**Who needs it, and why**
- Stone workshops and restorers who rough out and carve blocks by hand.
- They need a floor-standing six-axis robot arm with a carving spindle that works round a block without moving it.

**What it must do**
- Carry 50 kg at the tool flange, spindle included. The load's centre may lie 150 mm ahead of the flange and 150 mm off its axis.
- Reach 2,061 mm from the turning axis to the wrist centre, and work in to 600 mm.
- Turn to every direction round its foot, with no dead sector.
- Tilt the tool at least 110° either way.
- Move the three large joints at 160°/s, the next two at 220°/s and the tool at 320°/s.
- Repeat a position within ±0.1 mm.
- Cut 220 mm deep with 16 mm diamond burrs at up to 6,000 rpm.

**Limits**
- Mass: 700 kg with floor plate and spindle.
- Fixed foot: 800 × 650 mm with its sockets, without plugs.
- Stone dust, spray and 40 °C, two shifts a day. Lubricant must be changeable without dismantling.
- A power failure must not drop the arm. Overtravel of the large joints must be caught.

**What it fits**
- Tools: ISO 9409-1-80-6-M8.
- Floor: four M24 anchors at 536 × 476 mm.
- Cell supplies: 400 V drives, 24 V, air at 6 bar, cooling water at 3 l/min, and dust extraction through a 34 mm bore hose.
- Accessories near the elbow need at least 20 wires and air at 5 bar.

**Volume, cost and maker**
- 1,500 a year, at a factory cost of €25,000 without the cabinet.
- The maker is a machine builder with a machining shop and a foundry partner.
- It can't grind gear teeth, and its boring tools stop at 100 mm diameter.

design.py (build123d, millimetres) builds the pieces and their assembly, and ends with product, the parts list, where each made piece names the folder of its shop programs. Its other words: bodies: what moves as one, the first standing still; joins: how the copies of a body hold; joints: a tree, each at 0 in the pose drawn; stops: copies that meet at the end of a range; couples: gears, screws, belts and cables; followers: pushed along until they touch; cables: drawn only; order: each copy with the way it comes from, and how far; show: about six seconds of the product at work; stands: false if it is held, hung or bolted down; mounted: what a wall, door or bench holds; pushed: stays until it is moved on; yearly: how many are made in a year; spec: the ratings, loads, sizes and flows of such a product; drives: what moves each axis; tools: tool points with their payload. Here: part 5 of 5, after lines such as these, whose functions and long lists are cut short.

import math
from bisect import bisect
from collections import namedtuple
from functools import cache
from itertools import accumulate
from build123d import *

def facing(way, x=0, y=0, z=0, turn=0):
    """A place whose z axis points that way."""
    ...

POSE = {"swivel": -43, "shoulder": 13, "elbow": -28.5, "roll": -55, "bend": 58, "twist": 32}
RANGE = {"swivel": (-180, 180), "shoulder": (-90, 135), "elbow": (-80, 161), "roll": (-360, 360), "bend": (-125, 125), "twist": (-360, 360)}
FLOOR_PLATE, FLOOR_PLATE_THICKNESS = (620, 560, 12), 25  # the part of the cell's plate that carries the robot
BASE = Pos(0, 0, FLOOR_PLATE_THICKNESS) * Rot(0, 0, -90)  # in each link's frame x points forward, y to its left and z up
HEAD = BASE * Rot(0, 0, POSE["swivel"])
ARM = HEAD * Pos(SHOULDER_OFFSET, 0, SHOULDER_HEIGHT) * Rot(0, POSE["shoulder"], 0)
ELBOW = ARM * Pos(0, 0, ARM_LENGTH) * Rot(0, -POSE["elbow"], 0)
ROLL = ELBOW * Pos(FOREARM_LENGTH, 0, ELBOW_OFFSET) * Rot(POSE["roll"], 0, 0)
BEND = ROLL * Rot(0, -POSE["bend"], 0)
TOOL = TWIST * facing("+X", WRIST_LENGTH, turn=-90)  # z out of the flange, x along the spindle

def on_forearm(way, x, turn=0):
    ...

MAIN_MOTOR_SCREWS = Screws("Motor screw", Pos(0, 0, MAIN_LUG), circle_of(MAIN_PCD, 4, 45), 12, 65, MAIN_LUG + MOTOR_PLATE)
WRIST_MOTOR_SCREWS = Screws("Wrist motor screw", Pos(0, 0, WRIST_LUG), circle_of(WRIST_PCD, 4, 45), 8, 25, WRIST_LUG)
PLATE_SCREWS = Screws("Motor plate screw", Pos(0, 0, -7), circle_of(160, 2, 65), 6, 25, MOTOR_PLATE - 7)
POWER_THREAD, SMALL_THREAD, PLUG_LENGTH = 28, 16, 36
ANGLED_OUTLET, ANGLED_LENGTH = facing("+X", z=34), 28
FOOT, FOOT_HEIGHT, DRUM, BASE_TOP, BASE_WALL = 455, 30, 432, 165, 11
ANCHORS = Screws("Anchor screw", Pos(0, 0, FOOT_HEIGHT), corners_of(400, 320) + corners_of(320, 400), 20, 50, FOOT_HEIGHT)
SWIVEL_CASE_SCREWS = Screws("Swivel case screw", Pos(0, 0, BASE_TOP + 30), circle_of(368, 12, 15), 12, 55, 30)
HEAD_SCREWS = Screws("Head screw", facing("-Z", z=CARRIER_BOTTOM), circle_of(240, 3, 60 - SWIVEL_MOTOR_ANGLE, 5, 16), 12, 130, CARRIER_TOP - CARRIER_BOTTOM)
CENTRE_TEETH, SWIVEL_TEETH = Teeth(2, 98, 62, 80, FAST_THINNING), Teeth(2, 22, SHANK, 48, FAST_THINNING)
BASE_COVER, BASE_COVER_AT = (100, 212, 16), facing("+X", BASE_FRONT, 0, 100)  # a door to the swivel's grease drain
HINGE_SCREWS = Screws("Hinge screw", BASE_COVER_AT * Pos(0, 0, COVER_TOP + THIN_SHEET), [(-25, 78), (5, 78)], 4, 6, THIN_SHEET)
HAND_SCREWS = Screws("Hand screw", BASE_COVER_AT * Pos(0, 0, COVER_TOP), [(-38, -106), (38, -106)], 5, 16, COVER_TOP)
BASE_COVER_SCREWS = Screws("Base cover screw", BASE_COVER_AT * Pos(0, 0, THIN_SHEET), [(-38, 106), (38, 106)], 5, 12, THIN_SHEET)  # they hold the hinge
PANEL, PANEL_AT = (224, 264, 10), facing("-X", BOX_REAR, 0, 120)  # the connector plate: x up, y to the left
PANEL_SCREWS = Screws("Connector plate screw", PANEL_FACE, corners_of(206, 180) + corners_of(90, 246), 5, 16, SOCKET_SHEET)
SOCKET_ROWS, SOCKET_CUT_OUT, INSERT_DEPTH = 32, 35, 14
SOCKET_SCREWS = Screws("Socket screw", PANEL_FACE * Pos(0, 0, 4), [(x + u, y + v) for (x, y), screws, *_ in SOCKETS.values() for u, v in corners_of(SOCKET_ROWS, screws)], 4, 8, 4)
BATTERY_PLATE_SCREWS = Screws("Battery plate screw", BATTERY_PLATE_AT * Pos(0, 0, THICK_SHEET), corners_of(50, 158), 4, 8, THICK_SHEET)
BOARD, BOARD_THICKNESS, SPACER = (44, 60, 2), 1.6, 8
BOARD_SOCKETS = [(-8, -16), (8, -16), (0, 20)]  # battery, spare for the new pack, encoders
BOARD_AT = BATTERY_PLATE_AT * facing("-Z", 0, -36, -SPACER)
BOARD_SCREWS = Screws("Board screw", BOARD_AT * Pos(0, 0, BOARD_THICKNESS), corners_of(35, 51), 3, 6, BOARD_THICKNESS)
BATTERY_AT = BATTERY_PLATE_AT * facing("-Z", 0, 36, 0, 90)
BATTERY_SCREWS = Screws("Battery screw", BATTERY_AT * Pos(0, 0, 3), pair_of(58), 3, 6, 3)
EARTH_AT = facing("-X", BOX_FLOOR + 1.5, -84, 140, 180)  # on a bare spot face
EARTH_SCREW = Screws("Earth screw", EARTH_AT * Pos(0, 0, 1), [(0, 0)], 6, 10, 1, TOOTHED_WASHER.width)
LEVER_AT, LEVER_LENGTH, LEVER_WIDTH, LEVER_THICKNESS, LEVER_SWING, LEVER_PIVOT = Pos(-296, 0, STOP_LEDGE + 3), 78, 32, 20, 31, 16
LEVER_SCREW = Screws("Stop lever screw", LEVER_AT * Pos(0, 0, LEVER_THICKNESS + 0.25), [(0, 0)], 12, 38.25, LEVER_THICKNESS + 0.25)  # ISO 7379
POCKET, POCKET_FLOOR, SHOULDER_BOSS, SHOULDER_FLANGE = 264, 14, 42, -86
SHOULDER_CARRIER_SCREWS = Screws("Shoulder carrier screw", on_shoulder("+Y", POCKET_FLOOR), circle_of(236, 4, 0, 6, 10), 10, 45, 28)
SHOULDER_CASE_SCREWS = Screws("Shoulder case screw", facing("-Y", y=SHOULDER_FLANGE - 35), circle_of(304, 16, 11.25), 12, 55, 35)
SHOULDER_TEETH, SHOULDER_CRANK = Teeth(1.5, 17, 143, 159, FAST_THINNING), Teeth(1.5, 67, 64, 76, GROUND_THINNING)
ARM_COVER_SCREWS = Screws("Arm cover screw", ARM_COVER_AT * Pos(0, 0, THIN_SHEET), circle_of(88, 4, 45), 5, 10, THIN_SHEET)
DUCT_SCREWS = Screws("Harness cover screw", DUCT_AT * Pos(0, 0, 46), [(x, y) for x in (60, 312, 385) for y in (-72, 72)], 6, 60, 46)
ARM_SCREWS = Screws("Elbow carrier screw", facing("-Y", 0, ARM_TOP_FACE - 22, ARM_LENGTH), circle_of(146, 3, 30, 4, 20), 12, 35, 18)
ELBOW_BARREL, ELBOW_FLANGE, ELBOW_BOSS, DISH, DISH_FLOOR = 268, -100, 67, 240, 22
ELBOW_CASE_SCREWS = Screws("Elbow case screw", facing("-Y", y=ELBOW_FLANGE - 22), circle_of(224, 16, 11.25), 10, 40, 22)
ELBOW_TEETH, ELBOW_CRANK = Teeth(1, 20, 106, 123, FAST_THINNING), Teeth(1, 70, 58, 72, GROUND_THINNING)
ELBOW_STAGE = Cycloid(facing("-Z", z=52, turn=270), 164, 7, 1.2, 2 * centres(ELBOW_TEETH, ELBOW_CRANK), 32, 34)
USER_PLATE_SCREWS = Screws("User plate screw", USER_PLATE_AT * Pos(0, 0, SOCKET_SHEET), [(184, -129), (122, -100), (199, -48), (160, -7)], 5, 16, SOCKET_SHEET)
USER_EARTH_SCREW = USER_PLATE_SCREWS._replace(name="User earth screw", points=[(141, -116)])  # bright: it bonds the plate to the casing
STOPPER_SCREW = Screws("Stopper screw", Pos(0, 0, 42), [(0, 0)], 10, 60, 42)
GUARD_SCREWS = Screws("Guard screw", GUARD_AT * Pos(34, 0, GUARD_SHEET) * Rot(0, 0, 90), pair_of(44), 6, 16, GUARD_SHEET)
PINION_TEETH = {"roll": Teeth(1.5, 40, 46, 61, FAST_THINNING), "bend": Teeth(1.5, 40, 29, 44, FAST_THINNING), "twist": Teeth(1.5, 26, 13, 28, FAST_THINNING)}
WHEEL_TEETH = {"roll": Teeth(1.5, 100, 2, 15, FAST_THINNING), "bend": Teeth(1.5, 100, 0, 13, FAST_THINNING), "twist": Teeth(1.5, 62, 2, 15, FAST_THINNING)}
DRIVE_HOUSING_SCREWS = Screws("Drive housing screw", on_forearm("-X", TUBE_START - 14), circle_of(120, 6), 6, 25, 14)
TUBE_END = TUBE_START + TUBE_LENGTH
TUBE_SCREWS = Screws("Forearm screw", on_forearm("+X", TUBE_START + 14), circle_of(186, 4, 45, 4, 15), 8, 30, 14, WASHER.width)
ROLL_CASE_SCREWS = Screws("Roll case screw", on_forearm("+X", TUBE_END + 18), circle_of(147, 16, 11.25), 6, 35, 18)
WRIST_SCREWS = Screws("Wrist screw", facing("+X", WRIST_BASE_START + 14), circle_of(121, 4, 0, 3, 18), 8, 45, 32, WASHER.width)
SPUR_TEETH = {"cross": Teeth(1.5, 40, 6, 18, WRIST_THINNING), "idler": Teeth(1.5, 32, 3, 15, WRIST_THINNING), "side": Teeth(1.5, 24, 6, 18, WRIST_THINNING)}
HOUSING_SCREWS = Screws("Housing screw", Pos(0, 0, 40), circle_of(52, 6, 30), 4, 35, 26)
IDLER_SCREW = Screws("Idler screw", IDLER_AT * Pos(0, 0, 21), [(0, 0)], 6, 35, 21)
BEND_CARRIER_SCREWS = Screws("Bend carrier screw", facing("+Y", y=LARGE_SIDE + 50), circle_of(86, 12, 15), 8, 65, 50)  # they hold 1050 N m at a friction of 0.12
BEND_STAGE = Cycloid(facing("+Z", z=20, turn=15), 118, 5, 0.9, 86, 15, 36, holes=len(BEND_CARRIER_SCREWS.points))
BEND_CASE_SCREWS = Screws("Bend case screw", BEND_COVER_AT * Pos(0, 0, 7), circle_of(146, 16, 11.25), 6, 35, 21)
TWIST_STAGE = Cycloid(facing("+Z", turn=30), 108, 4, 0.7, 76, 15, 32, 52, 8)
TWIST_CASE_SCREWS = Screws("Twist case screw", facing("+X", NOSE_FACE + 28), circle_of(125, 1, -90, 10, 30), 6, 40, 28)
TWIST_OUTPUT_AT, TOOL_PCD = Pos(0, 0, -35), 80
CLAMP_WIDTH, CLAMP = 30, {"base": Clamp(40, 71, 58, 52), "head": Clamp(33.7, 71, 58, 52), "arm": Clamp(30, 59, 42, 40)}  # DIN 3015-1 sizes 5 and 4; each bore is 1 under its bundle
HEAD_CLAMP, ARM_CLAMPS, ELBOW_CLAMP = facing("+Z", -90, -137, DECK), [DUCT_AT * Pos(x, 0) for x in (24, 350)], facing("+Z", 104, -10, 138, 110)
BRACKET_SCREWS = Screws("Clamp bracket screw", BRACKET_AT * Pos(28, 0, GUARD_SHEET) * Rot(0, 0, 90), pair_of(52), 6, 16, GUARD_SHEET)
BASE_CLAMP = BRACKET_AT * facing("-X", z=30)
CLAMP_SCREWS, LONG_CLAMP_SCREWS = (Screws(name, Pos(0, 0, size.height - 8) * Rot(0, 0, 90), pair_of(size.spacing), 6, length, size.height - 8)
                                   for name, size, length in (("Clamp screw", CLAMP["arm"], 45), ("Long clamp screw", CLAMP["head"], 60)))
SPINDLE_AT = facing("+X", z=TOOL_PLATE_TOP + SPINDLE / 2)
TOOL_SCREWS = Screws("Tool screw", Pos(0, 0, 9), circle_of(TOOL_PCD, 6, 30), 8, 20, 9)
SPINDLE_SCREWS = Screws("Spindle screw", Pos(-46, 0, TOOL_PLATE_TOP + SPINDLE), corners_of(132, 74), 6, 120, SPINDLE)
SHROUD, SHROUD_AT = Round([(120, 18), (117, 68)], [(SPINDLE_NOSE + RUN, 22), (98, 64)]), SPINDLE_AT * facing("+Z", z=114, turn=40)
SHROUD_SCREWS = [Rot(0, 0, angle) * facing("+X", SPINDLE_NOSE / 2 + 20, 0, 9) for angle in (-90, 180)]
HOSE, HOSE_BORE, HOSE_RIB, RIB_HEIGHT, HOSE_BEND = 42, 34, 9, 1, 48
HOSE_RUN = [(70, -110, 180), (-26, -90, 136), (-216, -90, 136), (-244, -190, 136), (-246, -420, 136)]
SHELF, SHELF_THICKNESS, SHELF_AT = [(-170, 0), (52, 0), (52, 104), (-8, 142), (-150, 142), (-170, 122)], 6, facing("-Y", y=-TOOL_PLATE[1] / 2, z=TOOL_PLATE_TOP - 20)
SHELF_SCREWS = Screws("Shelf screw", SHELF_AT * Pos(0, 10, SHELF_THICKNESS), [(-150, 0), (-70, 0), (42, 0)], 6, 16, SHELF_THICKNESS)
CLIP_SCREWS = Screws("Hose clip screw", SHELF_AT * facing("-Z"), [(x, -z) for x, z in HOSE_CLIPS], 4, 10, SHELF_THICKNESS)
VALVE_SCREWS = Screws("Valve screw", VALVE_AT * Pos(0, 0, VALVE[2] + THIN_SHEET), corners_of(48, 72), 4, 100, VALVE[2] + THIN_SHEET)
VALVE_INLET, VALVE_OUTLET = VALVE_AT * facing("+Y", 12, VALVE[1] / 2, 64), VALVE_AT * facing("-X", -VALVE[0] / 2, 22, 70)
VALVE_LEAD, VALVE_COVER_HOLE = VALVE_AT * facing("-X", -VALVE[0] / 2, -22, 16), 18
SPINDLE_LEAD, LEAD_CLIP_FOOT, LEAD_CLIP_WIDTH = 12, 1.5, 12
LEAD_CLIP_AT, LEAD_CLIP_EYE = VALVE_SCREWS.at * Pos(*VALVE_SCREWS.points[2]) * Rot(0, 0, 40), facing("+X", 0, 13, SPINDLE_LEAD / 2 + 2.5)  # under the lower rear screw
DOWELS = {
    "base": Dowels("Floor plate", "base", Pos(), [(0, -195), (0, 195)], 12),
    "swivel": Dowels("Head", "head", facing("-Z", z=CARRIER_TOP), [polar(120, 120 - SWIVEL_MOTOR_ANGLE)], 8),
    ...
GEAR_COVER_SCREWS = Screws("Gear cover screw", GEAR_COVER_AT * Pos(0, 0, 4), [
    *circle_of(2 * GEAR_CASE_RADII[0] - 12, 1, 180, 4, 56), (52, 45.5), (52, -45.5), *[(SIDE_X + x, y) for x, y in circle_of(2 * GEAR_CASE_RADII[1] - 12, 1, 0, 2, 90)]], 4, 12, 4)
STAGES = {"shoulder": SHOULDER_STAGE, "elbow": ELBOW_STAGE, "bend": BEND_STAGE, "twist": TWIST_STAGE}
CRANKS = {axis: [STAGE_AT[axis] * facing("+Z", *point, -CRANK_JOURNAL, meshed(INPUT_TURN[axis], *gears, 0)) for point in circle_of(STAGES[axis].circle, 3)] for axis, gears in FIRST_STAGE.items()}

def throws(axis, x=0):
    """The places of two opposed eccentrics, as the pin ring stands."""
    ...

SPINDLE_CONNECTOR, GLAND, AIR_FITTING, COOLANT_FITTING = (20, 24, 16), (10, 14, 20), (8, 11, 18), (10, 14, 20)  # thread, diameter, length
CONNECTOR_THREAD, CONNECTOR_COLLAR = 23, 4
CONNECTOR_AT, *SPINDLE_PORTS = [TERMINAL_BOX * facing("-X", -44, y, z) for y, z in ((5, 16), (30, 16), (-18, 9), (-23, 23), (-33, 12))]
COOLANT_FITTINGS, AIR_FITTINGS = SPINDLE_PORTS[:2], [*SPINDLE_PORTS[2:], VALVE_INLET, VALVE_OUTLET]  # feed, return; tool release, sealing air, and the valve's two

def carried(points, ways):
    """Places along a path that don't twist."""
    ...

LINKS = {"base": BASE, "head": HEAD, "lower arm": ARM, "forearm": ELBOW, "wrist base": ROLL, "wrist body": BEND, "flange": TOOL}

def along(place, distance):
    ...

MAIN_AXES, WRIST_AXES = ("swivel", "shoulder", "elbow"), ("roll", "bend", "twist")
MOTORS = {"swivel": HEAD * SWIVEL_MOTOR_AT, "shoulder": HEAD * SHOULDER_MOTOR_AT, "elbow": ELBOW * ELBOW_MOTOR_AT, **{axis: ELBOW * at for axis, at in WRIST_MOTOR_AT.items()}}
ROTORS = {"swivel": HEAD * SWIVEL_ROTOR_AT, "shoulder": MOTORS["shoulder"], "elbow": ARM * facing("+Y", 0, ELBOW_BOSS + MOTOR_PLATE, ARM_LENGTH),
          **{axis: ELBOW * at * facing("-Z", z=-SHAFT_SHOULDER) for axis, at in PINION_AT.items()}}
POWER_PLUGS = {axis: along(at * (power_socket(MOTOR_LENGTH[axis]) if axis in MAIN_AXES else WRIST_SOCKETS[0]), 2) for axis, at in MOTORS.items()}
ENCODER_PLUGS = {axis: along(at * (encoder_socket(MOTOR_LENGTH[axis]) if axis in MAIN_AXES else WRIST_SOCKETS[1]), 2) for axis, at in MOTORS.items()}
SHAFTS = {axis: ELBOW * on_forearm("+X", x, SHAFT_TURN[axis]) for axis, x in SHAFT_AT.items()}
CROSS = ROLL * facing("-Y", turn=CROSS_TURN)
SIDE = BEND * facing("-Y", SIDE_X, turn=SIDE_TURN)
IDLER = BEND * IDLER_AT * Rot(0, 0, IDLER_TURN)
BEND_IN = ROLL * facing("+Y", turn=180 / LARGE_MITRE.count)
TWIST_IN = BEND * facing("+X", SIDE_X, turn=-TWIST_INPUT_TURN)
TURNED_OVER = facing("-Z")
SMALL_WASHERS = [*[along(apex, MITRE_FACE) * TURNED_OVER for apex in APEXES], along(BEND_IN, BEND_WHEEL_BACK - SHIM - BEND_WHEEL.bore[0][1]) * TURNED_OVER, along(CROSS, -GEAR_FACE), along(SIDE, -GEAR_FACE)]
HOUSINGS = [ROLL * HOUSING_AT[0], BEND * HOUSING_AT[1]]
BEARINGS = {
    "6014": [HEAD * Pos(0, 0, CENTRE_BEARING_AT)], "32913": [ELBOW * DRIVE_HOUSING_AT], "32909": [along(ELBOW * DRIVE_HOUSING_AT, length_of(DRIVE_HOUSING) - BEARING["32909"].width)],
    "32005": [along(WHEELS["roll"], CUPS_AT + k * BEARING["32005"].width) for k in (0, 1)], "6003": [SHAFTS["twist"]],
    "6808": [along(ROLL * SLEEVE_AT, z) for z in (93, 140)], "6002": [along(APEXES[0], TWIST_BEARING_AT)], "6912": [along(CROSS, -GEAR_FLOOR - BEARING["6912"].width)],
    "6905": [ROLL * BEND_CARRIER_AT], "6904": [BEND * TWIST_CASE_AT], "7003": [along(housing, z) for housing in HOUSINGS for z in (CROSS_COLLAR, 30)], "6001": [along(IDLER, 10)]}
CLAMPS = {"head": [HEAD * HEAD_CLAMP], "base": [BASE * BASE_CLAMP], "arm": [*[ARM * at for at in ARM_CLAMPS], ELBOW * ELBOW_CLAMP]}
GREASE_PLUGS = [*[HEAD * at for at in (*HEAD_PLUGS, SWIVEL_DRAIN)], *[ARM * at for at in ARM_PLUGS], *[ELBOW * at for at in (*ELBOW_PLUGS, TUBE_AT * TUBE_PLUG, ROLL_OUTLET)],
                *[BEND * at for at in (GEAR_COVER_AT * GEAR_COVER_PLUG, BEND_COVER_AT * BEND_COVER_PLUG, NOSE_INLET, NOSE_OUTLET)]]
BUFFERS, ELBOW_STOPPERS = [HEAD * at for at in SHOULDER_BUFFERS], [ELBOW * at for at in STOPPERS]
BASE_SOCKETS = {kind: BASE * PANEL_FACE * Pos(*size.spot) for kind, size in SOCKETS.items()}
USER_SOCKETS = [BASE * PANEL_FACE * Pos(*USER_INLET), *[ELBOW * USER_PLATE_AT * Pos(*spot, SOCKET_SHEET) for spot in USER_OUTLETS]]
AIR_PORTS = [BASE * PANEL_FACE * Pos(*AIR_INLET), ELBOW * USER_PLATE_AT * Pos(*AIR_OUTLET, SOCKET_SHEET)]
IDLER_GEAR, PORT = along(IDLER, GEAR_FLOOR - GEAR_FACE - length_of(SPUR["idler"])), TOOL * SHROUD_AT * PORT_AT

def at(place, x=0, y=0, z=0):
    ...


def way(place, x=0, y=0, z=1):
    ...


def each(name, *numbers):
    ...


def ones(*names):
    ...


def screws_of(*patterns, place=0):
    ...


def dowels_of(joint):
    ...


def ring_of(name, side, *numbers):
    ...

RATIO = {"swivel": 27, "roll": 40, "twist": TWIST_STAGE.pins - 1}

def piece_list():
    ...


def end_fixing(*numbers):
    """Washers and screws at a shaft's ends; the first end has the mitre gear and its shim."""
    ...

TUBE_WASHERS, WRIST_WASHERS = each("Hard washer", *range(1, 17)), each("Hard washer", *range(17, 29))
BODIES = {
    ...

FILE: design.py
    "roll shaft": [*ones("Roll shaft", "Roll wheel", "Roll input", "Large shim", "Cup shim", "Cup circlip", "Roll backing ring", "Middle seal"), *each("Roll key", 1, 2),
                   *ring_of("32913", "inner"), *ring_of("32909", "inner"), *ring_of("32005", "outer", 1, 2)],
    "bend shaft": [*ones("Bend shaft", "Bend wheel", "Bend mitre pinion", "Lock nut", "Pinion spacer", "Pinion circlip", "Inner seal"), "Large shim-2", *each("Bend backing ring", 1, 2),
                   *each("Middle key", 1, 2), *ring_of("32005", "inner", 1, 2), *ring_of("6808", "inner", 1, 2), *ring_of("6002", "outer")],
    "twist shaft": [*ones("Twist shaft", "Twist wheel", "Twist mitre", "Twist wheel key", "Twist backing ring", "Mitre washer"), "Small key-1", *end_fixing(1), *ring_of("6003", "inner"), *ring_of("6002", "inner")],
    "bend input": [*ones("Bend input", "Bend mitre wheel"), "Small key-6", *end_fixing(5), *ring_of("6905", "inner")],
    **{f"{axis} disc {k}": each(f"{axis.title()} disc", k) for axis in STAGES for k in (1, 2)},
    "cross shaft": [*ones("Cross shaft", "Cross gear", "Bearing spacer"), "Twist mitre-2", *each("Small key", 2, 3), *end_fixing(2, 6), *ring_of("7003", "inner", 1, 2)],
    "idler": ["Idler gear-1", "Idler circlip-1", *ring_of("6001", "outer")],
    "side shaft": ["Cross shaft-2", "Bearing spacer-2", "Side gear-1", "Twist mitre-3", *each("Small key", 4, 5), *end_fixing(3, 7), *ring_of("7003", "inner", 3, 4)],
    "twist input": ["Twist input-1", "Twist mitre-4", "Small key-7", *end_fixing(4), *ring_of("6904", "inner")]}


def hinge(name, on, place, moves=None):
    limits = {"range": [end - POSE[name] for end in RANGE[name]]} if name in RANGE else {}
    return {"name": name, "type": "hinge", "on": on, "moves": moves or name, "at": at(place), "axis": way(place), **limits}

JOINTS = [
    hinge("swivel", "base", along(HEAD, BASE_TOP), "head"), hinge("shoulder", "head", ARM * facing("+Y", y=SHOULDER_FLANGE + 20), "lower arm"),
    hinge("elbow", "lower arm", ELBOW * facing("-Y", y=ELBOW_FLANGE - 16), "forearm"), hinge("roll", "forearm", ELBOW * on_forearm("+X", TUBE_END - 10), "wrist base"),
    hinge("bend", "wrist base", BEND * facing("-Y"), "wrist body"), hinge("twist", "wrist body", along(TOOL, -24), "flange"), hinge("spindle", "flange", TOOL * SPINDLE_AT),
    hinge("centre gear", "head", BEARINGS["6014"][0]),
    *[hinge(f"{axis} rotor", "head" if axis in MAIN_AXES[:2] else "forearm", along(place, 8)) for axis, place in ROTORS.items()],
    *[hinge(f"shoulder crank {k}", "head", along(place, 30)) for k, place in enumerate(CRANKS["shoulder"], 1)],
    *[hinge(f"elbow crank {k}", "lower arm", along(place, 30)) for k, place in enumerate(CRANKS["elbow"], 1)],
    *[hinge(f"{axis} disc {k}", f"{axis} crank 1", along(place, STAGES[axis].disc / 2)) for axis in CRANKS for k, place in enumerate(throws(axis, STAGES[axis].circle / 2), 1)],
    *[hinge(f"{axis} shaft", "forearm" if axis == "roll" else "wrist base", along(place, 25)) for axis, place in SHAFTS.items()],
    hinge("bend input", "wrist base", BEARINGS["6905"][0]), hinge("cross shaft", "wrist base", along(HOUSINGS[0], 20)), hinge("idler", "wrist body", BEARINGS["6001"][0]),
    hinge("side shaft", "wrist body", along(HOUSINGS[1], 20)), hinge("twist input", "wrist body", BEARINGS["6904"][0]),
    *[hinge(f"{axis} disc {k}", f"{axis} input", along(place, STAGES[axis].disc / 2)) for axis in ("bend", "twist") for k, place in enumerate(throws(axis), 1)],
    hinge("stop lever", "base", along(BASE * LEVER_AT, LEVER_THICKNESS / 2)) | {"range": [-LEVER_SWING, LEVER_SWING]}]


def couple(follows, drive, ratio, follower, driver, **words):
    return {"follows": follows, "drive": drive, "ratio": ratio, "between": [follower, driver], **words}


# The wrist is a differential, and the controller turns its motors by: bend rotor = -100 x bend + 2.5 x roll, twist rotor = 72.97 x twist + 2.385 x (bend + roll).
# The cross shaft takes one turn for each of the bend's. A couple holds one driver, the main one; the others stand with the drives
COUPLES = [
    couple("centre gear", "swivel", RATIO["swivel"], "Swivel sun-1", "Swivel carrier-1", unit=True),
    couple("swivel rotor", "centre gear", -CENTRE_TEETH.count / SWIVEL_TEETH.count, "Swivel input gear-1", "Centre gear-1"),
    *[couple(f"{axis} crank 1", axis, -STAGES[axis].pins, f"{axis.title()} disc-1", f"{axis.title()} case-1", unit=True) for axis in CRANKS],
    *[couple(f"{axis} disc {k}", f"{axis} crank 1", -1, f"{axis.title()} disc-{k}", f"{axis.title()} crank-1", unit=True) for axis in CRANKS for k in (1, 2)],
    *[couple(f"{axis} crank {k}", f"{axis} disc 1", -1, f"{axis.title()} crank-{k}", f"{axis.title()} disc-1", unit=True) for axis in CRANKS for k in (2, 3)],
    couple("shoulder rotor", "shoulder crank 1", SHOULDER_CRANK.count / SHOULDER_TEETH.count, "Shoulder input gear-1", "Shoulder crank-1"),
    couple("elbow rotor", "elbow crank 1", -ELBOW_CRANK.count / ELBOW_TEETH.count - 1 / ELBOW_STAGE.pins, "Elbow input gear-1", "Elbow crank-1"),  # the motor rides on the pin ring
    *[couple(f"{axis} rotor", f"{axis} shaft", WHEEL_TEETH[axis].count / PINION_TEETH[axis].count, f"{axis.title()} pinion-1", f"{axis.title()} wheel-1") for axis in WRIST_AXES],
    couple("roll shaft", "roll", -RATIO["roll"], "Roll input-1", "Roll output-1", unit=True),
    couple("bend input", "bend", -BEND_STAGE.pins, "Bend disc-1", "Bend case-1", unit=True),
    *[couple(f"bend disc {k}", "bend input", -1, f"Bend disc-{k}", "Bend input-1", unit=True) for k in (1, 2)],
    couple("bend shaft", "bend input", 1, "Bend mitre pinion-1", "Bend mitre wheel-1"),
    couple("twist input", "twist", -RATIO["twist"], "Twist disc-1", "Twist output-1", unit=True),
    *[couple(f"twist disc {k}", "twist input", -TWIST_STAGE.pins / RATIO["twist"], f"Twist disc-{k}", "Twist input-1", unit=True) for k in (1, 2)],
    couple("side shaft", "twist input", -1, "Twist mitre-3", "Twist mitre-4"),
    couple("idler", "side shaft", -SPUR_TEETH["side"].count / SPUR_TEETH["idler"].count, "Idler gear-1", "Side gear-1"),
    couple("cross shaft", "idler", -SPUR_TEETH["idler"].count / SPUR_TEETH["cross"].count, "Cross gear-1", "Idler gear-1"),
    couple("twist shaft", "cross shaft", 1, "Twist mitre-1", "Twist mitre-2")]

PRESSED = [
    ("Cable pipe-1", "Head-1"), *[(f"Pipe grommet-{k}", "Cable pipe-1") for k in (1, 2)], *[(f"Drive seal-{k}", "Forearm tube-1") for k in (1, 2)], ("Shaft seal-1", "Roll output-1"), ("Cheek seal-1", "Wrist body-1"),
    *[(f"Motor seal-{k}", f"Motor plate-{k}") for k in (1, 2, 3)], *[(f"{axis.title()} wheel-1", f"{axis.title()} shaft-1") for axis in WRIST_AXES],
    ("Middle seal-1", "Roll shaft-1"), ("Inner seal-1", "Bend mitre pinion-1"), ("Centre gear-1", "Swivel sun-1"), ("Bend mitre wheel-1", "Bend input-1"), ("Cross gear-1", "Cross shaft-1"), ("Side gear-1", "Cross shaft-2"),
    *zip(each("Twist mitre", 2, 3, 4), ("Cross shaft-1", "Cross shaft-2", "Twist input-1")),
    *[(copy, f"{dowels.holder}-1") for joint, dowels in DOWELS.items() for copy in dowels_of(joint)],
    ("Flange cap-1", "Twist output-1"), ("Hose nipple-1", "Dust shroud-1"), ("Burr-1", "Tool holder-1"), ("Dust hose-1", "Hose nipple-1")]
TIGHT_RINGS = [  # the other ring of a bearing is a push fit, so that it can float or be set
    ("6014 inner-1", "Centre gear-1"), ("32913 inner-1", "Roll wheel-1"), ("32909 inner-1", "Roll shaft-1"), *[(f"32005 inner-{k}", "Bend shaft-1") for k in (1, 2)],
    ("6003 inner-1", "Twist shaft-1"), *[(f"6808 inner-{k}", "Bend mitre pinion-1") for k in (1, 2)], ("6002 outer-1", "Bend mitre pinion-1"),
    ("6912 inner-1", "Bearing housing-1"), ("6905 inner-1", "Bend input-1"), ("6904 inner-1", "Twist input-1"), ("6001 outer-1", "Idler gear-1"),
    *[(f"7003 inner-{k}", f"Cross shaft-{(k + 1) // 2}") for k in (1, 2, 3, 4)]]
JOINS = [*[[*pair, "press"] for pair in PRESSED], *[[f"Bearing {ring}", seat, "press"] for ring, seat in TIGHT_RINGS],
         *[[clip, "Dust hose-1", "clamp"] for clip in ("Hose clip-1", "Hose clip-2", "Hose band-1")]]


# ---------------------------------------------------------------- order of assembly
def put(copies, place=None, travel=0):
    """A step: the copies come from +z of that place, or from -z if the travel is negative."""
    step = {"put": [copies] if isinstance(copies, str) else copies}
    return step | ({"from": way(place, z=travel), "travel": abs(travel)} if travel else {})


def drive_in(screws, link, place=0):
    return put(screws_of(screws, place=place), link * screws.at, screws.length + 5)


def bearing(name, travel, number=1):
    return put(ring_of(name, "inner", number) + ring_of(name, "outer", number), BEARINGS[name][number - 1], travel)


def built_aside(name, place, travel, *steps):
    return [{"group": name, "steps": list(steps)}, put("@" + name, place, travel)]


def keys_in(copies, shaft):
    return put(copies, shaft * facing("+X"), 10)


def key_slid_in(copy, shaft, travel):
    """Where a bore stands over the seat, the key comes along the shaft and drops in."""
    return {"put": [copy], "path": [[4 * v for v in way(shaft, 1, 0, 0)], [travel * v for v in way(shaft)]]}


def press_dowels(joint):
    return put(dowels_of(joint), LINKS[DOWELS[joint].link] * DOWELS[joint].at, 20)


def end_screw(number):
    return [put(f"End washer-{number}", SMALL_WASHERS[number - 1], 15), put(f"End screw-{number}", SMALL_WASHERS[number - 1], 15)]


def main_motor_steps(axis, k, plug):
    name, motor, rotor = axis.title(), MOTORS[axis], ROTORS[axis]
    return [*built_aside(f"{axis} plate", motor, 60, put(f"Motor plate-{k}"), put(f"Motor seal-{k}", motor, 30), put(f"Face O-ring-{k}", motor, -20)), drive_in(PLATE_SCREWS, motor, k - 1),
            *built_aside(f"{axis} motor", motor, 220, put(ones(f"{name} motor", f"{name} rotor")), put(f"Motor coupling-{k}", motor, -50),
                         *built_aside(f"{axis} gear", motor, -30, put(f"{name} input gear-1"), keys_in(f"Large key-{k}", rotor)), put(f"{name} gear screw-1", motor, -180)),
            drive_in(MAIN_MOTOR_SCREWS, motor, k - 1), put(plug, POWER_PLUGS[axis], 16), put(f"Encoder plug-{k}", ENCODER_PLUGS[axis], 16)]


def wrist_motor_steps(axis, k):
    motor = MOTORS[axis]
    return [*built_aside(f"{axis} motor", motor, 80, put([f"Wrist motor-{k}", f"Wrist rotor-{k}"]), put(f"{axis.title()} pinion-1", motor, -30),
                         put(f"Pinion washer-{k}", motor, -60), put(f"Pinion screw-{k}", motor, -70), put(f"Motor O-ring-{k}", motor, -80)),
            drive_in(WRIST_MOTOR_SCREWS, motor, k - 1)]


def clamp_steps(name, k, place, screws):
    return [put(copies, place, 70) for copies in (f"{name}-{2 * k - 1}", f"{name}-{2 * k}", screws)]


def arm_clamp_steps(k):
    return clamp_steps("Harness clamp", k, CLAMPS["arm"][k - 1], screws_of(CLAMP_SCREWS, place=k - 1))


def cross_shaft_steps(k, place):
    """Each bearing is pressed on by its inner ring, the first to the collar and the second to the spacer."""
    return [put(f"Cross shaft-{k}"), bearing("7003", 60, 2 * k - 1), put(f"Bearing spacer-{k}", place, 50), put(f"Bearing housing-{k}", place, 60), bearing("7003", 30, 2 * k),
            put(f"Small shim-{k + 1}", place, -25), keys_in(each("Small key", 2 * k, 2 * k + 1), place), put(f"Twist mitre-{k + 1}", place, -25), *end_screw(k + 1)]


FORWARD, ARM_SIDE, PANEL_OUT, SPINDLE_OUT = SHAFTS["roll"], ARM * facing("-Y"), BASE * PANEL_AT, TOOL * SPINDLE_AT
ORDER = [
    put("Floor plate-1"), press_dowels("base"), put("Base-1", BASE, 30), drive_in(ANCHORS, BASE),  # on a stand, open underneath
    *built_aside("swivel reducer", HEAD, 150, put(ones("Swivel case", "Swivel carrier")), put("Grease plug-3", GREASE_PLUGS[2], 15), put("Carrier O-ring-1", HEAD, 30),
                 *built_aside("centre gear", HEAD, 90, put("Centre gear-1"), keys_in("Sun key-1", HEAD), put("Swivel sun-1", HEAD, -60), bearing("6014", 40))),
    drive_in(SWIVEL_CASE_SCREWS, BASE), put("Stop lever-1", BASE, 40), drive_in(LEVER_SCREW, BASE),
    *built_aside("head", HEAD, 180, put("Head-1"), put("Cable pipe-1", HEAD, -90), put("Pipe O-ring-1", HEAD, -30), put("Pipe grommet-1", HEAD, -20), put("Pipe grommet-2", HEAD, 20),
                 press_dowels("swivel"), press_dowels("shoulder carrier"), *[put(f"Stop buffer-{k}", BUFFERS[k - 1], 20) for k in (1, 2)]),
    drive_in(HEAD_SCREWS, HEAD), *[put(f"Grease plug-{k}", GREASE_PLUGS[k - 1], 15) for k in (1, 2)], *main_motor_steps("swivel", 1, "Power plug-1"),
    *clamp_steps("Head clamp", 1, *CLAMPS["head"], screws_of(LONG_CLAMP_SCREWS)),
    *built_aside("shoulder reducer", ARM_SIDE, 60, put([*ones("Shoulder carrier", "Shoulder case"), *each("Shoulder crank", 1, 2, 3), *each("Shoulder disc", 1, 2)]),
                 put("Carrier O-ring-2", ARM_SIDE, -20), put("Shoulder O-ring-1", ARM_SIDE, 60)),
    drive_in(SHOULDER_CARRIER_SCREWS, HEAD), *built_aside("lower arm", ARM_SIDE, 120, put("Lower arm-1"), press_dowels("shoulder case"), press_dowels("elbow carrier")),
    drive_in(SHOULDER_CASE_SCREWS, ARM), *main_motor_steps("shoulder", 2, "Shoulder power plug-1"),
    *built_aside("elbow", ARM_SIDE, -140, put("Elbow casing-1"), press_dowels("elbow case"), press_dowels("tube"),
                 *built_aside("elbow reducer", ARM_SIDE, 60, put([*ones("Elbow case", "Elbow carrier"), *each("Elbow crank", 1, 2, 3), *each("Elbow disc", 1, 2)]), put("Elbow O-ring-1", ARM_SIDE, -60)),
                 put("Face O-ring-4", ARM_SIDE, 20), drive_in(ELBOW_CASE_SCREWS, ELBOW), put(each("Elbow stopper", 1, 2), ARM_SIDE, 30),
                 *[drive_in(STOPPER_SCREW, place, k) for k, place in enumerate(ELBOW_STOPPERS)]),
    drive_in(ARM_SCREWS, ARM), *main_motor_steps("elbow", 3, "Power plug-2"), *arm_clamp_steps(3), put("Tube O-ring-1", FORWARD, 20),
    *built_aside("forearm", FORWARD, 120, put("Forearm tube-1"), put("Drive seal-1", FORWARD, -60), put("Drive seal-2", FORWARD, 80), press_dowels("roll case"),
                 *built_aside("roll shaft", FORWARD, -540, put("Roll shaft-1"), put("Roll backing ring-1", FORWARD, -50), bearing("32909", -50), put("Large shim-1", FORWARD, -30), keys_in(each("Roll key", 1, 2), SHAFTS["roll"]),
                              put("Drive housing-1", FORWARD, -50)),
                 drive_in(DRIVE_HOUSING_SCREWS, ELBOW), *built_aside("roll wheel", FORWARD, -60, put("Roll wheel-1"), bearing("32913", 50)),
                 *built_aside("bend shaft", FORWARD, -730, put("Bend shaft-1"), put("Bend backing ring-1", FORWARD, -60), bearing("32005", -60, 2), bearing("32005", -45)),
                 put("Cup shim-1", FORWARD, -30), put("Cup circlip-1", FORWARD, -30), put("Bend backing ring-2", FORWARD, -30), key_slid_in("Middle key-1", SHAFTS["bend"], -25),
                 put("Bend wheel-1", FORWARD, -30), put("Middle seal-1", FORWARD, 165), keys_in("Middle key-2", SHAFTS["bend"]),
                 *built_aside("twist shaft", FORWARD, -820, put("Twist shaft-1"), put("Twist backing ring-1", FORWARD, -40), keys_in("Twist wheel key-1", SHAFTS["twist"]), put("Twist wheel-1", FORWARD, -40), bearing("6003", -20))),
    put(TUBE_WASHERS, FORWARD, 10), drive_in(TUBE_SCREWS, ELBOW), *[step for k, axis in enumerate(WRIST_AXES, 1) for step in wrist_motor_steps(axis, k)],
    put(each("Wrist power plug", 1, 2, 3) + each("Encoder plug", 4, 5, 6), FORWARD, -16),
    *built_aside("roll reducer", FORWARD, 260, put(ones("Roll case", "Roll output", "Roll input")), put("Wrist O-ring-1", FORWARD, -50), put(["Shaft seal-1", "Face O-ring-5"], FORWARD, 20)),
    drive_in(ROLL_CASE_SCREWS, ELBOW),
    *built_aside("sleeve", FORWARD, 200, put("Wrist sleeve-1"), bearing("6808", -110), put("Pinion spacer-1", FORWARD, 60), bearing("6808", 20, 2), put("Large shim-2", FORWARD, 20),
                 *built_aside("mitre pinion", FORWARD, 80, put("Bend mitre pinion-1"), put("Inner seal-1", FORWARD, 30), bearing("6002", -25), put("Pinion circlip-1", FORWARD, 15)),
                 put("Lock nut-1", FORWARD, -110), press_dowels("wrist"), press_dowels("roll output"), put("Sleeve O-ring-1", FORWARD, 160)),
    put("Mitre washer-1", FORWARD, 30), put("Small shim-1", FORWARD, 30), key_slid_in("Small key-1", SHAFTS["twist"], 20),
    put("Twist mitre-1", FORWARD, 30), *end_screw(1), put("Wrist base-1", FORWARD, 180),
    *[put(copies[k:k + 3], FORWARD, 55) for copies in (WRIST_WASHERS, screws_of(WRIST_SCREWS)) for k in range(0, len(copies), 3)],
    *built_aside("wrist body", TWIST_IN, 150, put("Wrist body-1"), put("Cheek seal-1", CROSS, 50), press_dowels("bend case"), press_dowels("twist case")), press_dowels("bend carrier"),
    *built_aside("bend reducer", BEND_IN, 80, put(ones("Bend carrier", "Bend case", "Bend input") + each("Bend disc", 1, 2)), bearing("6905", -40), put("Small shim-5", BEND_IN, -25),
                 keys_in("Small key-6", BEND_IN), put("Bend mitre wheel-1", BEND_IN, -25), *end_screw(5), put("Wrist O-ring-2", BEND_IN, 20)),
    drive_in(BEND_CARRIER_SCREWS, ROLL), put("Bend cover-1", BEND_IN, 30), drive_in(BEND_CASE_SCREWS, BEND),
    *built_aside("cross shaft", CROSS, 90, *cross_shaft_steps(1, CROSS), bearing("6912", -70)), drive_in(HOUSING_SCREWS, HOUSINGS[0]),
    *built_aside("side shaft", SIDE, 90, *cross_shaft_steps(2, SIDE)), drive_in(HOUSING_SCREWS, HOUSINGS[1], 1),
    put(ones("Cross gear", "Side gear"), CROSS, 30), *end_screw(6), *end_screw(7),
    *built_aside("idler", IDLER, 40, put("Idler gear-1"), bearing("6001", -20), put("Idler circlip-1", IDLER, -20), put("Idler post-1", IDLER, -20)), put("Idler washer-1", IDLER, 20), drive_in(IDLER_SCREW, BEND),
    put("Gear cover-1", CROSS, 30), drive_in(GEAR_COVER_SCREWS, BEND),
    *built_aside("twist reducer", TWIST_IN, 50, put(ones("Twist case", "Twist output", "Twist input") + each("Twist disc", 1, 2)), bearing("6904", -40), put("Small shim-4", TWIST_IN, -25),
                 keys_in("Small key-7", TWIST_IN), put("Twist mitre-4", TWIST_IN, -25), *end_screw(4), put("Face O-ring-6", TWIST_IN, -30), put("Flange cap-1", TOOL, 20)),
    drive_in(TWIST_CASE_SCREWS, BEND),
    *built_aside("base clamp", PANEL_OUT, 170, put("Clamp bracket-1"), *clamp_steps("Base clamp", 1, *CLAMPS["base"], screws_of(LONG_CLAMP_SCREWS, place=1))), drive_in(BRACKET_SCREWS, BASE),
    put("Earth lug-1", PANEL_OUT, 170), put("Toothed washer-1", PANEL_OUT, 170), drive_in(EARTH_SCREW, BASE),
    *built_aside("connector plate", PANEL_OUT, 40, put("Connector plate-1"), put(ones("Cable socket", "Encoder socket", "User socket", "Air port"), PANEL_OUT, 30), drive_in(SOCKET_SCREWS, BASE),
                 put(ones("Socket nut", "Union nut"), PANEL_OUT, -15)),
    drive_in(PANEL_SCREWS, BASE),
    *built_aside("battery plate", PANEL_OUT, 40, put("Battery plate-1"), put([*each("Board spacer", 1, 2, 3, 4), "Battery-1"], PANEL_OUT, -20), drive_in(BATTERY_SCREWS, BASE),
                 put("Battery board-1", PANEL_OUT, -20), drive_in(BOARD_SCREWS, BASE)),
    drive_in(BATTERY_PLATE_SCREWS, BASE),
    *built_aside("base cover", BASE * BASE_COVER_AT, 20, put("Base cover-1"), put("Cover hinge-1", BASE * BASE_COVER_AT, 20), drive_in(HINGE_SCREWS, BASE), put("Cover seal-1", BASE * BASE_COVER_AT, -20)),
    drive_in(BASE_COVER_SCREWS, BASE), drive_in(HAND_SCREWS, BASE),
    *arm_clamp_steps(1), *arm_clamp_steps(2), put("Harness cover-1", ARM_SIDE, 60), drive_in(DUCT_SCREWS, ARM),
    put("Arm cover-1", ARM_SIDE, -40), drive_in(ARM_COVER_SCREWS, ARM),
    *built_aside("user plate", ARM_SIDE, -20, put("User plate-1"), put([*each("User socket", 2, 3), "Air port-2"], ARM_SIDE, -20), put([*each("Socket nut", 2, 3), "Union nut-2"], ARM_SIDE, 15)),
    drive_in(USER_PLATE_SCREWS, ELBOW), drive_in(USER_EARTH_SCREW, ELBOW), put("Plug guard-1", ELBOW, 20), drive_in(GUARD_SCREWS, ELBOW),
    *[put(f"Grease plug-{k}", GREASE_PLUGS[k - 1], 15) for k in range(4, len(GREASE_PLUGS) + 1)],
    *built_aside("spindle plate", TOOL, 30, put("Spindle plate-1"), press_dowels("tool"), press_dowels("spindle")),
    drive_in(TOOL_SCREWS, TOOL), put(ones("Spindle body", "Spindle shaft"), TOOL, 30), drive_in(SPINDLE_SCREWS, TOOL),
    put("Valve block-1", TOOL, 30), put("Valve cover-1", TOOL, 100), put("Lead clip-1", TOOL, 20), drive_in(VALVE_SCREWS, TOOL), put("Cable gland-1", TOOL * VALVE_LEAD, 10),
    put("Spindle connector-1", TOOL * CONNECTOR_AT, 10), *[put(f"{name}-{k}", TOOL * place, 10) for name, places in (("Coolant fitting", COOLANT_FITTINGS), ("Air fitting", AIR_FITTINGS)) for k, place in enumerate(places, 1)],
    put("Spindle plug-1", TOOL * CONNECTOR_AT, 16),
    *built_aside("shroud", SPINDLE_OUT, 110, put("Dust shroud-1"), put("Hose nipple-1", PORT, 20)),
    *[put(f"Shroud set screw-{k}", TOOL * SHROUD_AT * place, 30) for k, place in enumerate(SHROUD_SCREWS, 1)],
    *built_aside("shelf", TOOL * SHELF_AT, 20, put("Hose shelf-1"), put(each("Hose clip", 1, 2), TOOL * SHELF_AT, 20), drive_in(CLIP_SCREWS, TOOL)), drive_in(SHELF_SCREWS, TOOL),
    put("Hose band-1", PORT, 30), {"put": ["Dust hose-1"], "in_place": "threaded"}, put("Tool holder-1", SPINDLE_OUT, 80), put("Burr-1", SPINDLE_OUT, 50)]


# ---------------------------------------------------------------- cables
def via(link, *points):
    return [(link, (LINKS[link] * Pos(*point)).position) for point in points]


def into(link, place, height):
    return [(link, along(place, height + rise).position) for rise in (8, 0)]


def headings(points):
    chords = [b[1] - a[1] for a, b in zip(points, points[1:])]
    return [(a / a.dot(a) + b / b.dot(b)).normalized() for a, b in zip(chords[:1] + chords, chords + chords[-1:])]


def cable(d, finish, *runs):
    points = [point for run in runs for point in run]
    return {"d": d, "finish": finish, "through": [[link, [round(v, 2) for v in point], [round(v, 4) for v in heading]] for (link, point), heading in zip(points, headings(points))]}


def through_clamp(link, place, way=1):
    return [(link, (LINKS[link] * place * Pos(way * x, 0, CLAMP.get(link, CLAMP["arm"]).height / 2)).position) for x in (-18, -12, 12, 18)]


ELBOW_LOOP = [*via("lower arm", (8, -185, 610), (62, -196, 662), (74, -240, 746), (36, -256, 798), (10, -246, 860)), *via("forearm", (14, -228, 74), (76, -206, 128), (128, -148, 148), (136, -104, 165))]
TRUNK = {  # the harness crosses each joint on its axis; a stretch ends where leads branch off
    "pipe": [*through_clamp("base", BASE_CLAMP, -1), *via("base", (-152, -2, 60), (-70, 0, 30), (-11, 0, 63), (0, 0, 102), (0, 0, 108), (0, 0, 120)),
             *via("head", (0, 0, 280), (0, 0, 292), (0, 0, 298))],
    "head": via("head", (0, -15, 335), (6, -40, 351)),
    "deck": [*via("head", (4, -102, 340), (-28, -128, 320)), *through_clamp("head", HEAD_CLAMP, -1), *via("head", (-148, -142, 326))],
    "elbow": [*via("head", (-192, -192, 372), (-166, -236, 462), (-60, -262, 524), (70, -268, 532), (110, -256, 532)), *via("lower arm", (0, -216, 8), (4, -192, 50), (0, -181, 150)),
              *[point for place in ARM_CLAMPS for point in through_clamp("lower arm", place)], *ELBOW_LOOP, *through_clamp("forearm", ELBOW_CLAMP)],
    "motors": via("forearm", (80, 42, 157), (46, 62, 163), (16, 68, 180))}
BUNDLE = {"pipe": 1, "head": 1, "deck": 2, "elbow": 3, "motors": 3}
LAY = {  # each lead's diameter, and its place in the bundles of 41, 35 and 31 mm that pass the base's, the head's and the arm's clamps
    "elbow power": (12, (-2, 14.4), (3, 11), (4.4, 8.5)), "user": (12, (-14.2, -2.7), (-11.2, -2.1), (-8.5, -4.4)), "air": (8, (-9, 6.8), (-5.8, 6.3), (-5, 5)),
    "roll power": (9, (-5.5, -9.2), (-2.5, -8), (3.7, -10.4)), "bend power": (9, (-4, -0.1), (1, 0.7), (1.7, -1.7)), "twist power": (9, (4.4, -3.4), (12.9, 1.1), (10.4, -3.6)),
    "elbow encoder": (6, (-11, 13.6), (-5.7, 13.3), (-4, 11.9)), "roll encoder": (6, (-12.7, -12), (-9.4, -10.9), (-3.7, -12)),
    "bend encoder": (6, (0.7, 5.7), (11.7, 8.5), (12, 3.7)), "twist encoder": (6, (-16.1, 6.8), (-12.8, 6.7), (-11.9, 3.9)),
    "swivel power": (12, (3.9, -14), (8, -8.2)), "swivel encoder": (6, (-4.6, -16.9), (1.4, -14.4)), "shoulder power": (15, (11.3, 6.5)), "shoulder encoder": (6, (6.9, 16.1))}
ON_INSERT = {"power": {"earth": -49, "elbow": -38, "bend": -24, "shoulder": -2, "twist": 16, "roll": 30, "swivel": 44},  # each lead's place along its socket
             "encoder": {"battery": -26, "elbow": -17, "twist": -9, "shoulder": -1, "bend": 7, "roll": 15, "swivel": 23}}
THROUGH_HEAD = lambda side: via("head", (96 - side, 10, 344), (76 - side, 90, 356), (50 - side, 160, 378))
USER_RUN = [(-4, 96, 206), (-16, 174, 194), (22, 156, 120), (46, 104, 96), (68, 86, 78), (92, 78, 67)]
USER_ENDS = {"user": [(106, 76, 66)], "air": [(118, 64, 64), (156, 60, 84)]}
BRANCHES = {
    "swivel power": ("deck", via("head", (-192, -144, 366), (-224, -96, 396))), "swivel encoder": ("deck", via("head", (-206, -144, 362), (-252, -80, 400), (-262, -4, 442))),
    "shoulder power": ("pipe", via("head", (-22, -21, 349), (1, -56, 380), (52, -68, 380), (90, -37, 358)) + THROUGH_HEAD(6) + via("head", (47, 186, 384), (71, 212, 393))),
    "shoulder encoder": ("pipe", via("head", (-19, -29, 332), (-7, -63, 375), (50, -83, 376), (101, -44, 352)) + THROUGH_HEAD(-6) + via("head", (64, 195, 403), (89, 241, 408), (130, 246, 412))),
    "elbow power": ("motors", via("forearm", (-12, 80, 214), (-6, 158, 216), (0, 184, 164))), "elbow encoder": ("motors", via("forearm", (-16, 80, 204), (-18, 170, 190), (-54, 222, 144), (-88, 231, 104))),
    "roll power": ("motors", via("forearm", (-14, 84, 224), (0, 128, 250))), "roll encoder": ("motors", via("forearm", (0, 90, 200), (4, 130, 208))),
    "bend power": ("motors", via("forearm", (-16, 10, 228), (0, -52, 250))), "bend encoder": ("motors", via("forearm", (-12, 10, 202), (6, -54, 208))),
    "twist power": ("motors", via("forearm", (-18, 46, 240), (2, 38, 288))), "twist encoder": ("motors", via("forearm", (0, 44, 220), (14, 38, 248)))}


def in_harness(name, until):
    middle = [point for stretch in TRUNK.values() for point in stretch]
    places = carried([point for _, point in middle], headings(middle))
    spots = [LAY[name][BUNDLE[stretch]] for stretch in list(TRUNK)[:list(TRUNK).index(until) + 1] for _ in TRUNK[stretch]]
    return [(link, (place * Pos(*spot)).position) for (link, _), place, spot in zip(middle, places, spots)]


def into_socket(kind, y):
    return into("base", BASE_SOCKETS[kind] * facing("-Z", y=y), INSERT_DEPTH)

def motor_lead(axis, kind):
    name, plug = f"{axis} {kind}", (POWER_PLUGS if kind == "power" else ENCODER_PLUGS)[axis]
    until, branch = BRANCHES[name]
    outlet = (plug * ANGLED_OUTLET, ANGLED_LENGTH) if name == "shoulder power" else (plug, PLUG_LENGTH)
    return cable(LAY[name][0], "black rubber", into_socket(kind, ON_INSERT[kind][axis])[::-1], in_harness(name, until), branch, into(branch[-1][0], *outlet))


def end_sleeve(d, finish, lead):
    return {"d": d, "finish": finish, "through": lead["through"][-5:-1]}


def user_line(name, finish, inlet, outlet, side):
    return cable(LAY[name][0], finish, into("base", inlet * TURNED_OVER, 10)[::-1], in_harness(name, "motors"),
                 via("forearm", *[(x, y + side, z) for x, y, z in USER_RUN + USER_ENDS[name]]), into("forearm", outlet * TURNED_OVER, 10))


def battery_leads(finish, pin):
    on_board = lambda k: into("base", BASE * BOARD_AT * Pos(*BOARD_SOCKETS[k]) * Pos(pin, 0), BOARD_THICKNESS)
    return [cable(1.5, finish, into("base", BASE * BATTERY_AT * Pos(18, pin), 17)[::-1], via("base", (-342, 0, 178 + pin)), on_board(0)),
            cable(1.5, finish, on_board(2)[::-1], via("base", (-332, -48 + pin, 150)), into_socket("encoder", ON_INSERT["encoder"]["battery"] + pin))]


def trailing(d, finish, place, length, side, *points):
    return cable(d, finish, into("flange", TOOL * place, length)[::-1], via("flange", *points), on_floor(d, side))


def on_floor(d, side):
    run = via("base", *[(x, y, z + d / 2 - FLOOR_PLATE_THICKNESS) for x, y, z in FLOOR_RUN])
    return [(link, point + Vector(-heading.Y, heading.X).normalized() * side) for (link, point), heading in zip(run, headings(run))]


FLOOR_RUN = [(1150, -1150, 130), (944, -1160, 6), (577, -1182, 3), (270, -1120, 3), (110, -920, 3), (-154, -790, 3)]
# Rails, all from the controller's cabinet (3 x 480 V, 4 kVA), whose stop button opens two contactors in series and drops the brakes:
#   motor power, 3 x 400 V from six amplifiers, by the power socket. Rated and peak current, and back EMF at full speed: swivel 14 and 34 A, 290 V;
#     elbow 12 and 30 A, 240 V (both 12 mm leads, 4 x 2.5 mm2); shoulder 20 and 50 A, 330 V (15 mm, 4 x 6 mm2); roll, bend and twist 3 and 9 A, 245 V (9 mm, 4 x 1 mm2).
#     The insulation is for 90 C: at 40 C and with six circuits in the bundle, 2.5 mm2 carries 15 A and 6 mm2 26 A.
#     In the power socket the shoulder has 70 A poles, swivel and elbow 40 A poles, and the wrist's 9 phases and the 12 brake cores poles of 10 and 16 A
#   earth, 6 mm2 from the power socket to the base's earth screw, and the fourth core of each power lead to its motor's frame
#   brakes, 24 V DC 5 A from six brake outputs, by two cores of 0.5 mm2 in each motor's power lead: 1.1 A on a main axis, 0.5 A on a wrist axis
#   encoders, 5 V DC 1 A and a serial pair each to the axis board's six inputs, by the encoder socket (6 mm leads; 24 cores, 6 screens and the backup take 32 of its 42 poles)
#   encoder backup, 3.6 V 1 mA from the battery, through the battery board to the encoder socket and on in the encoder leads
#   user wires, 23 x 0.5 mm2 and earth (a 12 mm lead), 24 V 2.5 A a wire at most, and air at 5 bar, from the connector plate to the user plate
# The spindle has lines of its own along the floor. One 12 mm lead, held by a clip and plugged into its connector, brings 3 x 380 V 9 A and earth from its inverter
#   (4 x 1.5 mm2; the fourth core goes to the earth terminal in its box, and plate, shelf and shroud are bolted to it bare) and 24 V 0.2 A for its sensors and
#   thermal switch (5 screened cores). The valve takes 24 V 0.1 A. Of the red air lines, at 6 bar, one seals the nose against dust, and the other passes the valve and
#   releases the tool. The white hoses bring 3 l/min of inhibited water from the cell's chiller and back: 700 W warm it by 3.4 K. The stop button takes the inverter's torque off too.
# The cabinet fuses every rail. The leads' base ends have crimp contacts that unlatch from the sockets, so the harness draws out through the pipe.
CABLES = [
    *[motor_lead(axis, kind) for axis in MAIN_AXES + WRIST_AXES for kind in ("power", "encoder")],
    user_line("user", "grey plastic", USER_SOCKETS[0], USER_SOCKETS[1], -4), user_line("air", "grey plastic", AIR_PORTS[0], AIR_PORTS[1], 6),
    cable(3, "grey plastic", into("forearm", USER_SOCKETS[1] * facing("-Z", 0, 6), 10)[::-1], via("forearm", (162, 84, 47)), into("forearm", USER_SOCKETS[2] * TURNED_OVER, 10)),
    cable(34, "#9b9ba0 plastic", ELBOW_LOOP), cable(22, "#9b9ba0 plastic", via("forearm", *USER_RUN[1:])), cable(28, "#9b9ba0 plastic", THROUGH_HEAD(0)), end_sleeve(21, "#9b9ba0 plastic", motor_lead("shoulder", "power")),  # sleeves
    cable(5, "green plastic", into_socket("power", ON_INSERT["power"]["earth"])[::-1], via("base", (-306, -74, 62), (-248, -84, 86)), into("base", BASE * EARTH_AT * facing("+X", z=4.2), 17)),
    *battery_leads("red plastic", -1.25), *battery_leads("black rubber", 1.25),
    trailing(SPINDLE_LEAD, "grey plastic", CONNECTOR_AT, CONNECTOR_COLLAR + PLUG_LENGTH, 74, *[along(LEAD_CLIP_AT * LEAD_CLIP_EYE, z).position for z in (8, -8)], (-258, -84, 142), (-298, -190, 146), (-362, -389, 144)),
    trailing(8, "white plastic", COOLANT_FITTINGS[0], COOLANT_FITTING[2], 60, (-151, 28, 162), (-212, -21, 166), (-284, -151, 170), (-353, -389, 160)),
    trailing(8, "white plastic", COOLANT_FITTINGS[1], COOLANT_FITTING[2], 48, (-158, -29, 170), (-217, -62, 182), (-274, -170, 184), (-340, -389, 172)),
    trailing(6, "red plastic", AIR_FITTINGS[1], AIR_FITTING[2], 38, (-150, -40, 160), (-200, -62, 172), (-250, -140, 196), (-326, -376, 180)),
    trailing(6, "red plastic", VALVE_INLET, AIR_FITTING[2], 30, (-178, 108, 112), (-212, 116, 136), (-232, 56, 176), (-244, -64, 206), (-318, -376, 190)),
    cable(6, "red plastic", into("flange", TOOL * VALVE_OUTLET, AIR_FITTING[2])[::-1], via("flange", (-262, 0, 138), (-232, -30, 186), (-170, -36, 186)), into("flange", TOOL * AIR_FITTINGS[0], AIR_FITTING[2])),
    trailing(4, "grey plastic", VALVE_LEAD, GLAND[2], -32, (-262, -60, 70), (-256, -190, 104), (-250, -420, 108)),
    cable(HOSE - 3, "#dfe0e8 plastic", via("flange", HOSE_RUN[-1], Vector(HOSE_RUN[-1]) - (0, 20, 0)), on_floor(HOSE, 0))]

DRIVES = {  # motor and rotor, N m rated and at peak after the gearing (ratios 120, 158, 141, 100, 100, 73; 75 to 85% efficient), degrees a second
    "swivel": (ones("Swivel motor", "Swivel rotor"), 1780, 4300, 180), "shoulder": (ones("Shoulder motor", "Shoulder rotor"), 3136, 7840, 178),  # the shoulder's are its reducer's limits
    "elbow": (ones("Elbow motor", "Elbow rotor"), 1370, 3440, 178), "roll": (["Wrist motor-1", "Wrist rotor-1"], 230, 690, 250),
    "bend": (["Wrist motor-2", "Wrist rotor-2"], 225, 670, 250), "twist": (["Wrist motor-3", "Wrist rotor-3"], 158, 470, 360)}
CARVING = [
    ((2, 16, -6, 10, 14, -20), 1.2), ((10, 32, 21, -4, 12, -6), 0.7), ((10, 18, 24, -12, 4, 11), 1.1), ((51, -27, 2, -93, -72, 21), 1.7), ((0, 0, 0, 0, 0, 0), 1.5)]
CARRIED_BY = {"bend": {"with": "roll"}, "twist": {"with": "bend"}}  # the twist motor turns with the roll too

product = {
    "name": "Six-axis industrial robot arm with a carving spindle",
    "yearly": 1500,
    "pieces": piece_list(),
    "bodies": BODIES,
    "joins": JOINS,
    "joints": JOINTS,
    "couples": COUPLES,
    "followers": [{"joint": "stop lever", "between": ones("Stop lever", "Head"), "pushed": True}],
    "stops": [{"joint": "stop lever", "at": end, "between": ones("Stop lever", "Base")} for end in (-LEVER_SWING, LEVER_SWING)],
    "drives": [*[{"joint": axis, "by": by, "rated": rated, "peak": peak, "speed": speed, "brake": True, **CARRIED_BY.get(axis, {})} for axis, (by, rated, peak, speed) in DRIVES.items()],
               {"joint": "spindle", "by": ones("Spindle body", "Spindle shaft"), "rated": 3.2, "peak": 3.8, "speed": 36000}],  # the inverter is locked to 6000 rpm at most, for this long burr
    "tools": [{"on": "Twist output-1", "at": at(TOOL), "payload_kg": 50}],  # the spindle with its mount takes 20 kg of it
    "cables": CABLES,
    "order": ORDER,
    "show": [{"move": {**dict(zip(POSE, angles)), "spindle": 1080 * k}, "seconds": seconds} for k, (angles, seconds) in enumerate(CARVING, 1)],
    "stands": False,
    "mounted": ["Floor plate-1"],  # anchored inside the cell's guard, which keeps hands from the joints and the burr
    "spec": {
        "grams": 625000,
        "loads": [{"on": "Twist output-1", "newtons": 490, "way": [0, 0, -1], "at": at(TOOL)}],
        "mates": [["Twist output-1", f"PCD {TOOL_PCD}"]],
        "flows": [{"of": "air", "bar": 0, "in": at(PORT, z=5), "out": at(TOOL * Pos(*HOSE_RUN[-1]), y=6), "bore": 24},
                  {"of": "water", "bar": 3, "in": at(TOOL * COOLANT_FITTINGS[0], z=16), "out": at(TOOL * COOLANT_FITTINGS[1], z=16), "bore": 4}]},
}
